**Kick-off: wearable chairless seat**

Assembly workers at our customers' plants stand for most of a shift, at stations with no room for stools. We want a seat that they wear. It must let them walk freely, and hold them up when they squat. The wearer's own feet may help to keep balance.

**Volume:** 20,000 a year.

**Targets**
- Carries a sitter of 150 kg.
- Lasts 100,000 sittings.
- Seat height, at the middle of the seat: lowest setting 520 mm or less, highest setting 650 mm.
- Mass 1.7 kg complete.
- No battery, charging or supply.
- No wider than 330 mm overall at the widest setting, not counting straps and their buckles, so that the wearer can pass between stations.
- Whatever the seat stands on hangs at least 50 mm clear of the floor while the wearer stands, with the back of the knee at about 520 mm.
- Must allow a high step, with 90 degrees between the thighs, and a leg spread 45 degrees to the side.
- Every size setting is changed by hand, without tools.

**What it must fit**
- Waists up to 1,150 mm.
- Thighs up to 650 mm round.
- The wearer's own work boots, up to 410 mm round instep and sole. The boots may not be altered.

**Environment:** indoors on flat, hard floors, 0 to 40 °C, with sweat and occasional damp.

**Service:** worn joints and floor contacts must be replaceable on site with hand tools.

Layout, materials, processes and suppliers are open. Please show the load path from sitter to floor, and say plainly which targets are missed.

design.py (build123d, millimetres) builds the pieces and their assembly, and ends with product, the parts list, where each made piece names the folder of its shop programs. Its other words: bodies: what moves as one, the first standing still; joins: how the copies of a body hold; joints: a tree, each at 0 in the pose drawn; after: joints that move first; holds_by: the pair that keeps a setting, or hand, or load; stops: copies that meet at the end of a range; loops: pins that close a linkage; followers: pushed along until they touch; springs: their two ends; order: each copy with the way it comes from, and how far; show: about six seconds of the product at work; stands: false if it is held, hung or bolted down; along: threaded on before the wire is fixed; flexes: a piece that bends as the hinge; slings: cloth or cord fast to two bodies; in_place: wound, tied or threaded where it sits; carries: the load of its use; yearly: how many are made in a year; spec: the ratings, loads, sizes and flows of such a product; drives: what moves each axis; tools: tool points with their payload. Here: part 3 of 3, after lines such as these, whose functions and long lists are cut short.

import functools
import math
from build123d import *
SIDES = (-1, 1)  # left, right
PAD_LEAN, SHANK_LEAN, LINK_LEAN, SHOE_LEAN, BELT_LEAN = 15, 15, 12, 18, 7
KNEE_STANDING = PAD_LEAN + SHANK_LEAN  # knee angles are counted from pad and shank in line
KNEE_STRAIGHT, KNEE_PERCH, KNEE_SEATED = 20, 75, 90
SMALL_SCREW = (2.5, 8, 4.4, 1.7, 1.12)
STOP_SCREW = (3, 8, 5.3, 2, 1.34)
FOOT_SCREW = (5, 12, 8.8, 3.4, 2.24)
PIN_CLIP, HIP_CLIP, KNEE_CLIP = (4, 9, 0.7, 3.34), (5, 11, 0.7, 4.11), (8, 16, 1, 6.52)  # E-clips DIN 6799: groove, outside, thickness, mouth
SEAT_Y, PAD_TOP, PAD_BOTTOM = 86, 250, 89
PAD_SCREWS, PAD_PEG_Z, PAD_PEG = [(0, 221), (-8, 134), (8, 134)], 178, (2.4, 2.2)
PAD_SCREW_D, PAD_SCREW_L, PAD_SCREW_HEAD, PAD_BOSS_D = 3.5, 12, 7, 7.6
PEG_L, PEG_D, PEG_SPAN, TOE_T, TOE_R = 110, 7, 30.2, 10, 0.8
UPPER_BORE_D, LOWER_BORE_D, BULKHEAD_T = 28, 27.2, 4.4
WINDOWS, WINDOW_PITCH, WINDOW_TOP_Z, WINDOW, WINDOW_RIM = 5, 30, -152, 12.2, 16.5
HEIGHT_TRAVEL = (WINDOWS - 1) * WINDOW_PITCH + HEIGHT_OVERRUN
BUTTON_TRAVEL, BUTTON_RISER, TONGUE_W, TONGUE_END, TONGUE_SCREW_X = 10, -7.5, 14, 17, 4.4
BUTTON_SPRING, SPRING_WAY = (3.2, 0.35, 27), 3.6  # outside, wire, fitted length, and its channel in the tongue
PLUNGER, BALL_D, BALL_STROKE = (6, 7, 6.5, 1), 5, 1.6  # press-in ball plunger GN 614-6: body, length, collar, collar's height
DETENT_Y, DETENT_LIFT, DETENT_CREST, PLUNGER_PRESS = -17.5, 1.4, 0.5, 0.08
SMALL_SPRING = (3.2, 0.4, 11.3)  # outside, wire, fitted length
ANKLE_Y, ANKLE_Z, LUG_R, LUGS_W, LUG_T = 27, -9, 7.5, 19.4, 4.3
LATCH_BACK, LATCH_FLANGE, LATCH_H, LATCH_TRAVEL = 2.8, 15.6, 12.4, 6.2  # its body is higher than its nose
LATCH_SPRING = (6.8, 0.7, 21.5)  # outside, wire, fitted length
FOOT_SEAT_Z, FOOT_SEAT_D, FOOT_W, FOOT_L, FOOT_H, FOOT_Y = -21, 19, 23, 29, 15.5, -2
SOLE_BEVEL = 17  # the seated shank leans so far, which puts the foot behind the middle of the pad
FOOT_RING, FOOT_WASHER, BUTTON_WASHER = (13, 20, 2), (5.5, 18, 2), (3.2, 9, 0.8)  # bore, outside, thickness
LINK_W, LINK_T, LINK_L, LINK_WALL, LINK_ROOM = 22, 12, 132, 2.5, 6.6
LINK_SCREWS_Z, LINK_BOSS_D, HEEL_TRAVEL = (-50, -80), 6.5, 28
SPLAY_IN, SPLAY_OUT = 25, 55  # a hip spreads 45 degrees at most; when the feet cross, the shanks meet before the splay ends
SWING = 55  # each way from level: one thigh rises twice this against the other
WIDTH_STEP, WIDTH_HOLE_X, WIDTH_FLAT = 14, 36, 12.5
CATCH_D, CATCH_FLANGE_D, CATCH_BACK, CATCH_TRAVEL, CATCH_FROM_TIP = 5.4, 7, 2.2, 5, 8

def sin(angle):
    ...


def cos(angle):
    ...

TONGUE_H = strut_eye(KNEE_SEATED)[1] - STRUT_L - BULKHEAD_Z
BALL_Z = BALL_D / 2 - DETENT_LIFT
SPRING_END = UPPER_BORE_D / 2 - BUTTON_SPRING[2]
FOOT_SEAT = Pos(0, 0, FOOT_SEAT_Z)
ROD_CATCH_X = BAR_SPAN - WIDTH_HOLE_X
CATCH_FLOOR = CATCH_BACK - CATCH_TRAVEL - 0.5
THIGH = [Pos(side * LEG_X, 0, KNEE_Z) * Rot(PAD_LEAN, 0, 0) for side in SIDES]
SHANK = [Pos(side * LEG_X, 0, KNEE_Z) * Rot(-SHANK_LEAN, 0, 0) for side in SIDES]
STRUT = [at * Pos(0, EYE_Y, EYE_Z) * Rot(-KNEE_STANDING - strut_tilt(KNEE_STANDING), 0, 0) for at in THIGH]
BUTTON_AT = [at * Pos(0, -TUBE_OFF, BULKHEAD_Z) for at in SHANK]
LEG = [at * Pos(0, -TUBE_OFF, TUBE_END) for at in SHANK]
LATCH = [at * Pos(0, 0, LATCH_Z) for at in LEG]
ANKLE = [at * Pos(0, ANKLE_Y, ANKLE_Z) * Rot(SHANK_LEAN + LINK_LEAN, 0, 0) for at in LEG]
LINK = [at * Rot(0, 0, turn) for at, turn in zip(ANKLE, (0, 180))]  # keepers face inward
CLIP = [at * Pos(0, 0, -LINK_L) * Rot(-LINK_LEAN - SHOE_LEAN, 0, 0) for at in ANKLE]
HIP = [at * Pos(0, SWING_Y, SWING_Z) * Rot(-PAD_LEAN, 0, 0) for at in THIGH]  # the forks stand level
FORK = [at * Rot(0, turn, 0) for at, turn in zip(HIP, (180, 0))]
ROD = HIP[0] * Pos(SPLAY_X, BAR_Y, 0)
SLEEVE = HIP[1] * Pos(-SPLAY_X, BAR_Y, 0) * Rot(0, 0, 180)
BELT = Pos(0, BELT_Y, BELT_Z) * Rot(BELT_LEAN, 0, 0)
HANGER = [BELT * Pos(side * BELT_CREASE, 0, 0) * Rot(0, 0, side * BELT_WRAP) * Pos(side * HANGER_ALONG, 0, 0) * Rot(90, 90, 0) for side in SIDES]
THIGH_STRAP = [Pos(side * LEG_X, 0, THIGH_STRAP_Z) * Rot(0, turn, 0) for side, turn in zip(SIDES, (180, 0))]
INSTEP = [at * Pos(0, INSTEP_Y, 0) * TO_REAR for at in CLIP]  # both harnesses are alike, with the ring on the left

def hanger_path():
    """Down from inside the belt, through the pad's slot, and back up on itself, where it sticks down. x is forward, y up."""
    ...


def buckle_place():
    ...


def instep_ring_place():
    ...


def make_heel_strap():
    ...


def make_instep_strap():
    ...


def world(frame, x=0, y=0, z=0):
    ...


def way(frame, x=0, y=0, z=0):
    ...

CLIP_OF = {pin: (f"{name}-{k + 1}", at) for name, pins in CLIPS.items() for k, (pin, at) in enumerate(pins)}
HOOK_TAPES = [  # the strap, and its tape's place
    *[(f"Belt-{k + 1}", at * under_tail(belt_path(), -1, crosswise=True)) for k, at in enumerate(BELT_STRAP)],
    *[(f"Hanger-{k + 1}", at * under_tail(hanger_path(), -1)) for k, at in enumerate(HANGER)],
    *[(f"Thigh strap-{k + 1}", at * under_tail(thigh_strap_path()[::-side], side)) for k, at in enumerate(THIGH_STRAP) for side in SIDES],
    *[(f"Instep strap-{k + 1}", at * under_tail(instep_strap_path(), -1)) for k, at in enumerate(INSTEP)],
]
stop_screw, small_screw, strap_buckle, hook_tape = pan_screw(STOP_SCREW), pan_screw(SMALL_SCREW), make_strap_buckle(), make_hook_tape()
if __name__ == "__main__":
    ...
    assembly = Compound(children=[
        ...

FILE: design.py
        *[at * buckle_place() * strap_buckle for at in THIGH_STRAP],  # Strap buckle
        *[at * instep_ring_place() * strap_buckle for at in INSTEP],  # Strap buckle

        *[at * make_heel_strap() for at in CLIP],  # Heel strap
        *[at * make_instep_strap() for at in INSTEP],  # Instep strap
        *[at * hook_tape for _, at in HOOK_TAPES],  # Hook tape
    ])


# ---- The product. The left shoe stands on the floor: the chain runs up the left leg, over the connector and down the right
NAMES = ("left", "right")
LEG_LOAD, KNEE_MOMENT = 736, 110  # N and N m on each leg under a sitter of 150 kg
ANKLE_RANGE, HEEL_RANGE, SWING_RANGE = [-6.9, 141.2], [-25.7, 145.7], [-SWING, SWING]


def clipped(pin):
    """A pin and its clip."""
    return [pin, CLIP_OF[pin][0]]


def taped(strap):
    """A strap and its hook tapes."""
    return [strap] + [f"Hook tape-{k + 1}" for k, (name, _) in enumerate(HOOK_TAPES) if name == strap]


def leg_bodies(k):
    n, side = k + 1, NAMES[k]
    hanger = ["Hanger-2"] if side == "right" else []  # both are alike, from belt to pad, but the left one is listed with the belt
    return {
        f"{side} shoe": [f"Heel clip-{n}", f"Heel strap-{n}", f"Strap buckle-{n + 2}", *taped(f"Instep strap-{n}")],
        f"{side} heel slider": [f"Heel slider-{n}", *clipped(f"Short pin-{n}")],
        f"{side} heel link": [f"Heel link-{n}", f"Heel keeper-{n}", f"Small screw-{2 * n - 1}", f"Small screw-{2 * n}"],
        f"{side} inner leg": [f"{piece}-{n}" for piece in ("Inner leg", "Foot", "Foot ring", "Foot washer", "Foot screw", "Latch spring")] + clipped(f"Long pin-{n}"),
        f"{side} latch": [f"Height latch-{n}"],
        f"{side} shank": [f"Shank-{n}", *clipped(f"Knee pin-{n}"), f"Stop screw-{n}"],
        f"{side} button": [f"{piece}-{n}" for piece in ("Angle button", "Button washer", "Button spring", "Detent case")] + [f"Small screw-{n + 4}"],
        f"{side} ball": [f"Detent ball-{n}"],
        f"{side} strut": [f"Strut-{n}"],
        f"{side} thigh": [f"Thigh link-{n}", f"Seat pad-{n}", f"Seat face-{n}", f"Strap buckle-{n}", *clipped(f"Strut pin-{n}"), *taped(f"Thigh strap-{n}"), *pad_screws(k), *hanger],
        f"{side} hip fork": [f"Hip fork-{n}", *clipped(f"Splay pin-{n}"), *clipped(f"Hip pin-{n}")],
    }


def pad_screws(k):
    return [f"Pad screw-{k * len(PAD_SCREWS) + i + 1}" for i in range(len(PAD_SCREWS))]


def leg_joints(k):
    # Joints held by "load" are free between their stops: the wearer's thigh and shoe place them, through the straps
    n, side = k + 1, NAMES[k]

    def joint(name, kind, on, moves, at, axis, span, **more):
        return {"name": f"{side} {name}", "type": kind, "on": on, "moves": moves, "at": at, "axis": axis, "range": span, **more}

    def main(name, kind, upper, lower, at, axis, span, **more):
        """A joint of the chain; its values mean the same on both legs."""
        upper, lower = (body if body in ("rod", "sleeve") else f"{side} {body}" for body in (upper, lower))
        return joint(name, kind, upper, lower, at, axis, span, **more) if k else joint(name, kind, lower, upper, at, [-v for v in axis], span, **more)

    chain = [
        main("hip splay", "hinge", ("rod", "sleeve")[k], "hip fork", world((ROD, SLEEVE)[k]), way(HIP[k], y=-SIDES[k]), [-SPLAY_IN, SPLAY_OUT],
             after={f"{NAMES[1 - k]} hip splay": SPLAY_IN + 3}, holds_by="load"),
        main("hip swing", "hinge", "hip fork", "thigh", world(FORK[k]), [1, 0, 0], SWING_RANGE, holds_by="load"),
        # The knee has this range with its button out; with the button in, the strut lands on it at KNEE_PERCH
        main("knee", "hinge", "thigh", "shank", world(SHANK[k]), [-1, 0, 0], [KNEE_STRAIGHT - KNEE_STANDING, KNEE_SEATED - KNEE_STANDING], holds_by="load"),
        main("height", "slide", "shank", "inner leg", world(LATCH[k]), way(LEG[k], z=-1), [0, HEIGHT_TRAVEL], after={f"{side} latch": LATCH_TRAVEL}, holds_by=[f"Height latch-{n}", f"Shank-{n}"]),
        main("ankle", "hinge", "inner leg", "heel link", world(ANKLE[k]), [1, 0, 0], ANKLE_RANGE, after={f"{side} heel": 94}, holds_by="load"),
        main("heel slide", "slide", "heel link", "heel slider", world(LINK[k], z=LINK_SCREWS_Z[1]), way(LINK[k], z=-1), [0, HEEL_TRAVEL], holds_by="load"),
        main("heel", "hinge", "heel slider", "shoe", world(CLIP[k]), [-1, 0, 0], HEEL_RANGE, holds_by="load"),
    ]
    return (chain if k else chain[::-1]) + [
        {"name": f"{side} strut", "type": "hinge", "on": f"{side} thigh", "moves": f"{side} strut", "at": world(STRUT[k]), "axis": [-1, 0, 0]},
        joint("latch", "slide", f"{side} inner leg", f"{side} latch", world(LATCH[k]), way(LEG[k], y=1), [0, LATCH_TRAVEL]),
        joint("angle button", "slide", f"{side} shank", f"{side} button", world(BUTTON_AT[k], z=TONGUE_H / 2), way(SHANK[k], y=1), [0, BUTTON_TRAVEL], holds_by=[f"Detent ball-{n}", f"Shank-{n}"]),
        joint("detent", "slide", f"{side} button", f"{side} ball", world(BUTTON_AT[k], y=DETENT_Y, z=BALL_Z), way(SHANK[k], z=1), [0, BALL_STROKE]),
    ]


def leg_stops(k):
    n, side, eye = k + 1, NAMES[k], ("Width rod-1", "Width sleeve-1")[k]
    ends = [
        ("knee", KNEE_STRAIGHT - KNEE_STANDING, f"Thigh link-{n}", f"Shank-{n}"), ("knee", KNEE_SEATED - KNEE_STANDING, f"Strut-{n}", f"Angle button-{n}"),
        ("height", 0, f"Inner leg-{n}", f"Shank-{n}"), ("height", HEIGHT_TRAVEL, f"Inner leg-{n}", f"Stop screw-{n}"),
        ("latch", 0, f"Height latch-{n}", f"Shank-{n}"), ("latch", LATCH_TRAVEL, f"Height latch-{n}", f"Inner leg-{n}"),
        ("angle button", 0, f"Button washer-{n}", f"Shank-{n}"), ("angle button", BUTTON_TRAVEL, f"Angle button-{n}", f"Shank-{n}"),
        ("ankle", ANKLE_RANGE[0], f"Heel link-{n}", f"Inner leg-{n}"), ("ankle", ANKLE_RANGE[1], f"Heel link-{n}", f"Stop screw-{n}"),
        ("heel slide", 0, f"Heel slider-{n}", f"Heel link-{n}"), ("heel slide", HEEL_TRAVEL, f"Heel slider-{n}", f"Heel keeper-{n}"),
        *[("heel", end, f"Heel clip-{n}", f"Heel slider-{n}") for end in HEEL_RANGE],
        *[("hip swing", end, f"Hip fork-{n}", f"Thigh link-{n}") for end in SWING_RANGE],
        *[("hip splay", end, f"Hip fork-{n}", eye) for end in (-SPLAY_IN, SPLAY_OUT)],
    ]
    return [{"joint": f"{side} {name}", "at": end, "between": pair} for name, end, *pair in ends]


def put(copies, direction, travel, **more):
    return {"put": copies if isinstance(copies, list) else [copies], "from": direction, "travel": travel, **more}


def pinned(pin, direction, travel):
    """The steps that put a pin in, and its clip on."""
    return [put(pin, direction, travel), put(CLIP_OF[pin][0], way(CLIP_OF[pin][1], x=1), 25)]


def sewn(strap, edge):
    """The step that sews a strap's hook tapes on, from that edge."""
    return put(taped(strap)[1:], edge, 45)


def leg_steps(k):
    n, side = k + 1, NAMES[k]
    sole, up, front, rear, inward = way(LEG[k] * FOOT_SEAT, z=-1), way(SHANK[k], z=1), way(SHANK[k], y=1), way(SHANK[k], y=-1), way(LINK[k], x=1)
    toes = way(CLIP[k], y=1)
    return [
        # The button lies upside down, its spring in its channel, and the ball runs in through the track in the window's sill
        {"group": f"{side} shank", "steps": [
            {"put": [f"Angle button-{n}"]}, put([f"Detent case-{n}", f"Detent ball-{n}"], sole, 12), put(f"Button spring-{n}", sole, 10),
            put(f"Shank-{n}", front, 45), put(f"Button washer-{n}", front, 30), put(f"Small screw-{n + 4}", front, 35)]},
        # The thigh strap is laced while the pad's back is still open
        {"group": f"{side} strap", "steps": [{"put": [f"Thigh strap-{n}"]}, sewn(f"Thigh strap-{n}", [0, 0, 1])]},
        {"group": f"{side} pad", "steps": [{"put": [f"Seat pad-{n}"]}, put(f"Seat face-{n}", way(THIGH[k], y=1), 20), put(f"Strap buckle-{n}", [0, 1, 0], 30), {"put": [f"@{side} strap"], "in_place": "threaded"}]},
        {"group": f"{side} thigh", "steps": [
            {"put": [f"Thigh link-{n}"]}, put(f"Strut-{n}", way(THIGH[k], y=-1), 40), *pinned(f"Strut pin-{n}", [1, 0, 0], 45),
            put(f"@{side} pad", way(THIGH[k], y=1), 25), put(pad_screws(k), way(THIGH[k], y=1), 20)]},
        {"group": f"{side} instep", "steps": [{"put": [f"Strap buckle-{n + 2}"]}, {"put": [f"Instep strap-{n}"], "in_place": "threaded"}, sewn(f"Instep strap-{n}", toes)]},
        {"group": f"{side} shoe", "steps": [{"put": [f"Heel clip-{n}"]}, {"put": [f"Heel strap-{n}"], "in_place": "threaded"}, put(f"@{side} instep", toes, 40)]},
        {"group": f"{side} heel", "steps": [
            {"put": [f"Heel link-{n}"]}, put(f"Heel slider-{n}", way(LINK[k], z=-1), 90), put(f"Heel keeper-{n}", inward, 15),
            put([f"Small screw-{2 * n - 1}", f"Small screw-{2 * n}"], inward, 12), put(f"@{side} shoe", toes, 30), *pinned(f"Short pin-{n}", inward, 15)]},
        {"group": f"{side} foot", "steps": [{"put": [f"Foot washer-{n}"]}, put(f"Foot-{n}", up, 20)]},  # in the foot's mould
        {"group": f"{side} leg", "steps": [
            {"put": [f"Inner leg-{n}"]}, *[put(copy, sole, 25) for copy in (f"Foot ring-{n}", f"@{side} foot", f"Foot screw-{n}")],
            put(f"Latch spring-{n}", rear, 30), put(f"Height latch-{n}", rear, 25),
            put(f"@{side} shank", up, 190, aside={f"Height latch-{n}": way(LEG[k], y=LATCH_TRAVEL)}), put(f"Stop screw-{n}", front, 15),
            put(f"@{side} thigh", up, 120), *pinned(f"Knee pin-{n}", [1, 0, 0], 58),
            put(f"@{side} heel", front, 30), *pinned(f"Long pin-{n}", [1, 0, 0], 18)]},
    ]


def both(values):
    return {f"{side} {joint}": value for joint, value in values.items() for side in NAMES}


def squat(knee, drawn_out=24):
    """The wearer squats to that knee angle; the soles lie flat on the floor behind the heels."""
    ankle_height = (ANKLE_Z - FOOT_SEAT_Z + FOOT_RING[2] + FOOT_H) * cos(SOLE_BEVEL) - ANKLE_Y * sin(SOLE_BEVEL)
    heel = math.degrees(math.acos((ankle_height + 0.1 - CLIP[0].position.Z) / (LINK_L + drawn_out))) - LINK_LEAN
    joints = {"knee": knee - KNEE_STANDING, "ankle": heel - SHANK_LEAN + SOLE_BEVEL, "heel slide": drawn_out, "heel": heel}
    return {**both(joints), "hangers": knee - KNEE_STANDING}


STANDING = {joint: 0 for joint in squat(KNEE_SEATED)}


def moulded(name, colour="black"):
    return {name: {"folder": name.lower().replace(" ", "_"), "material": "PA6-GF30", "finish": {"black": "#1b1b1d plastic", "red": "#d9262b plastic"}[colour]}}


def made(name, material, finish, **more):
    return {name: {"folder": name.lower().replace(" ", "_"), "material": material, "finish": finish, **more}}


def bought_screw(name, sizes):
    d, length, *_, pitch = sizes
    return {name: {"bought": f"pan head thread-forming screw for plastics WN 1412 {d} x {length}", "material": "steel", "finish": "blackened steel",
                   "grams": round(d * d * length / 140, 2), "threads": [{"male": True, "d": d, "pitch": -pitch, "from": [0, 0, 0], "to": [0, 0, -length]}]}}


product = {
    "name": "Wearable chairless seat",
    "yearly": 20000,
    "pieces": {
        **moulded("Seat pad"), **moulded("Thigh link"), **moulded("Shank"), **moulded("Strut", "red"), **moulded("Angle button", "red"),
        **moulded("Inner leg", "red"), **moulded("Height latch", "red"), **moulded("Heel link"), **moulded("Heel keeper"), **moulded("Heel slider"),
        **moulded("Heel clip"), **moulded("Hip fork"), **moulded("Width rod"), **moulded("Width sleeve"), **moulded("Width catch"),
        **moulded("Strap buckle"), **made("Foot", "rubber", "black rubber"), **made("Seat face", "rubber", "black rubber"),
        **made("Knee pin", "bolt steel 23MnB4", "blackened steel"),  # quenched and tempered to class 8.8
        **{name: entry for pin in ("Strut pin", "Long pin", "Short pin", "Hip pin", "Splay pin") for name, entry in made(pin, "cold-heading steel C10C", "blackened steel").items()},
        **{name: entry for spring in ("Latch spring", "Button spring", "Small spring") for name, entry in made(spring, "stainless steel 304", "stainless steel").items()},
        **{name: entry for strap in ("Belt", "Belt back", "Belt pad", "Hanger", "Thigh strap", "Heel strap", "Instep strap", "Hook tape") for name, entry in made(strap, "fabric", "black fabric").items()},
        "Pad screw": {"bought": "countersunk thread-forming screw for plastics 3.5 x 12", "material": "steel", "finish": "blackened steel", "grams": 0.9,
                      "threads": [{"male": True, "d": PAD_SCREW_D, "pitch": -1.5, "from": [0, 0, -2], "to": [0, 0, -PAD_SCREW_L]}]},
        **bought_screw("Stop screw", STOP_SCREW), **bought_screw("Small screw", SMALL_SCREW), **bought_screw("Foot screw", FOOT_SCREW),
        **{name: {"bought": f"DIN6799 {clip[0]}", "finish": "blackened steel"} for name, clip in (("Pin clip", PIN_CLIP), ("Hip clip", HIP_CLIP), ("Knee clip", KNEE_CLIP))},
        "Foot ring": {"bought": "small washer ISO 7092 M12", "material": "steel", "finish": "zinc steel", "grams": 2.8},
        "Foot washer": {"bought": "extra wide washer ISO 7094 M5", "material": "steel", "finish": "zinc steel", "grams": 3.6},
        "Button washer": {"bought": "wide washer ISO 7093 M3", "material": "steel", "finish": "zinc steel", "grams": 0.35},
        **{part: {"bought": "press-in ball plunger GN 614-6, 6 to 12 N", "material": "stainless steel 304", "finish": "stainless steel", "grams": 0.5} for part in ("Detent case", "Detent ball")},
        "Buckle socket": {"bought": "side-release buckle 38 mm", "material": "acetal (POM)", "finish": "black plastic", "grams": 11},
        "Buckle plug": {"bought": "side-release buckle 38 mm", "material": "acetal (POM)", "finish": "black plastic", "grams": 8},
    },
    "bodies": {
        **leg_bodies(0), "rod": ["Width rod-1", "Small spring-1"], "catch": ["Width catch-1"], "sleeve": ["Width sleeve-1", "Stop screw-3"], **leg_bodies(1),
        "belt": [*taped("Belt-1"), *taped("Belt-2"), "Belt back-1", "Belt pad-1", "Belt pad-2", "Buckle socket-1", "Buckle plug-1", *taped("Hanger-1"), *taped("Hanger-2")[1:]],
    },
    "joins": [
        *[[*clipped(pin), "snap"] for pin in CLIP_OF],
        *[[f"Hook tape-{k + 1}", strap, "sew"] for k, (strap, _) in enumerate(HOOK_TAPES)],
        *[join for n in (1, 2) for join in (
            [f"Detent case-{n}", f"Angle button-{n}", "press"], [f"Foot-{n}", f"Foot washer-{n}", "overmould"], [f"Seat face-{n}", f"Seat pad-{n}", "overmould"],
            [f"Belt pad-{n}", f"Belt-{n}", "sew"], [f"Belt pad-{n}", "Belt back-1", "sew"], [f"Hanger-{n}", f"Belt pad-{n}", "sew"], [f"Heel strap-{n}", f"Instep strap-{n}", "sew"],
            [f"Instep strap-{n}", f"Strap buckle-{n + 2}", "sew"],
            # Each strap is turned round a bar, and its tail is stuck down
            [f"Thigh strap-{n}", f"Strap buckle-{n}", "tie"], [f"Thigh strap-{n}", f"Seat pad-{n}", "linked"], [f"Hanger-{n}", f"Seat pad-{n}", "linked"],
            [f"Heel strap-{n}", f"Heel clip-{n}", "linked"])],
        ["Buckle socket-1", "Belt-2", "linked"], ["Buckle plug-1", "Belt-1", "linked"],
    ],
    "joints": [
        *leg_joints(0),
        {"name": "width", "type": "slide", "on": "rod", "moves": "sleeve", "at": world(ROD, x=ROD_CATCH_X), "axis": [1, 0, 0], "range": [-WIDTH_STEP, WIDTH_STEP],
         "after": {"width catch": CATCH_TRAVEL}, "holds_by": ["Width catch-1", "Width sleeve-1"]},
        {"name": "width catch", "type": "slide", "on": "rod", "moves": "catch", "at": world(ROD, x=ROD_CATCH_X, z=3), "axis": way(ROD, z=-1), "range": [0, CATCH_TRAVEL]},
        *leg_joints(1),
        {"name": "hangers", "type": "hinge", "on": "left thigh", "moves": "belt", "at": world(HANGER[0], *hanger_path()[-3][:2]), "axis": [-1, 0, 0],
         "range": [0, KNEE_SEATED - KNEE_STANDING], "flexes": "Hanger-1", "holds_by": "load"},
    ],
    "stops": [
        *leg_stops(0), *leg_stops(1),
        {"joint": "width", "at": -WIDTH_STEP, "between": ["Width rod-1", "Width sleeve-1"]}, {"joint": "width", "at": WIDTH_STEP, "between": ["Width rod-1", "Stop screw-3"]},
        {"joint": "width catch", "at": 0, "between": ["Width catch-1", "Width sleeve-1"]}, {"joint": "width catch", "at": CATCH_TRAVEL, "between": ["Width catch-1", "Width rod-1"]},
    ],
    "loops": [{"between": [f"{side} shank", f"{side} strut"], "type": "slot", "at": world(STRUT[k], z=-PEG_L), "axis": [1, 0, 0], "along": way(SHANK[k], z=1)} for k, side in enumerate(NAMES)],
    "followers": [{"joint": f"{side} detent", "between": [f"Detent ball-{k + 1}", f"Shank-{k + 1}"], "toward": -1} for k, side in enumerate(NAMES)],
    "slings": [["Hanger-2", "belt", "right thigh"]],
    "springs": [
        *[{"copy": f"Latch spring-{k + 1}", "from": [f"{side} inner leg", world(LATCH[k], y=LATCH_BACK + LATCH_TRAVEL)], "to": [f"{side} latch", world(LATCH[k], y=LATCH_BACK + LATCH_TRAVEL - LATCH_SPRING[2])]} for k, side in enumerate(NAMES)],
        *[{"copy": f"Button spring-{k + 1}", "from": [f"{side} button", world(BUTTON_AT[k], y=SPRING_END, z=SPRING_WAY / 2)], "to": [f"{side} shank", world(BUTTON_AT[k], y=UPPER_BORE_D / 2, z=SPRING_WAY / 2)]} for k, side in enumerate(NAMES)],
        {"copy": "Small spring-1", "from": ["rod", world(ROD, x=ROD_CATCH_X, z=CATCH_FLOOR)], "to": ["catch", world(ROD, x=ROD_CATCH_X, z=CATCH_FLOOR + SMALL_SPRING[2])]},
    ],
    "order": [
        *leg_steps(0), *leg_steps(1),
        {"group": "connector", "steps": [
            {"put": ["Width rod-1"]}, put("Small spring-1", way(ROD, z=1), 15), put("Width catch-1", way(ROD, z=1), 15),
            put("Width sleeve-1", [1, 0, 0], 50, aside={"Width catch-1": way(ROD, z=-CATCH_TRAVEL)}), put("Stop screw-3", way(ROD, y=-1), 15),
            put("Hip fork-1", [-1, 0, 0], 30), put("Hip fork-2", [1, 0, 0], 30), *pinned("Splay pin-1", way(ROD, y=1), 24), *pinned("Splay pin-2", way(ROD, y=1), 24)]},
        {"put": ["@left leg"]}, put("@connector", way(ROD, y=-1), 30), *pinned("Hip pin-1", [-1, 0, 0], 35),
        put("@right leg", way(ROD, y=1), 40), *pinned("Hip pin-2", [1, 0, 0], 35),
        {"group": "belt", "steps": [
            {"put": ["Belt back-1"]}, put(["Belt pad-1", "Belt pad-2"], way(BELT, z=1), 60),
            *[step for strap in ("Belt-1", "Belt-2") for step in (put(strap, way(BELT, z=1), 60), sewn(strap, way(BELT, z=1)))],
            *[step for k, at in enumerate(HANGER) for step in (put(f"Hanger-{k + 1}", way(at, y=-1), 60), sewn(f"Hanger-{k + 1}", way(at, z=1)))]]},
        put(["Buckle socket-1", "Buckle plug-1"], [0, 1, 0], 30), {"put": ["@belt"], "in_place": "threaded"},
    ],
    "show": [
        {"move": {**both({"latch": LATCH_TRAVEL, "angle button": BUTTON_TRAVEL}), "width catch": CATCH_TRAVEL}, "seconds": 0.3},
        {"move": {**both({"height": 2 * WINDOW_PITCH}), "width": WIDTH_STEP}, "seconds": 0.6},
        {"move": {**both({"latch": 0}), "width catch": 0}, "seconds": 0.2},
        {"move": {"left hip swing": -12, "right hip swing": 18, "right knee": 40, "right ankle": 15, "right heel slide": 15, "right heel": 5}, "seconds": 0.7},
        {"move": {"left hip swing": -30, "right hip swing": 40, "right knee": KNEE_PERCH - KNEE_STANDING}, "seconds": 0.6},
        {"move": {**STANDING, **both({"hip swing": 0}), "left hip splay": 6, "right hip splay": 24}, "seconds": 0.9},
        {"move": {**both({"hip splay": 0}), **squat(KNEE_PERCH)}, "seconds": 1.2},
        {"move": squat(KNEE_PERCH - 8), "seconds": 0.4},
        {"move": both({"angle button": 0}), "seconds": 0.3},
        {"move": squat(KNEE_SEATED), "seconds": 0.8},
        {"move": STANDING, "seconds": 1.2},
    ],
    # Unpowered: the wearer moves every axis, and there is no supply, board, sensor or cable
    "drives": [],
    "carries": [{"on": ["Seat pad-1", "Seat pad-2"], "newtons": 2 * LEG_LOAD}],
    "tools": [{"on": f"Seat pad-{k + 1}", "at": world(THIGH[k], y=SEAT_Y, z=(PAD_TOP + PAD_BOTTOM) / 2), "payload_kg": 75} for k in (0, 1)],
    # It is worn by belt, thigh straps and both shoes, and stands only together with its wearer's feet
    "stands": False,
    "spec": {"grams": 1700, "loads": [{"joint": f"{side} knee", "newton_metres": KNEE_MOMENT} for side in NAMES]},
}
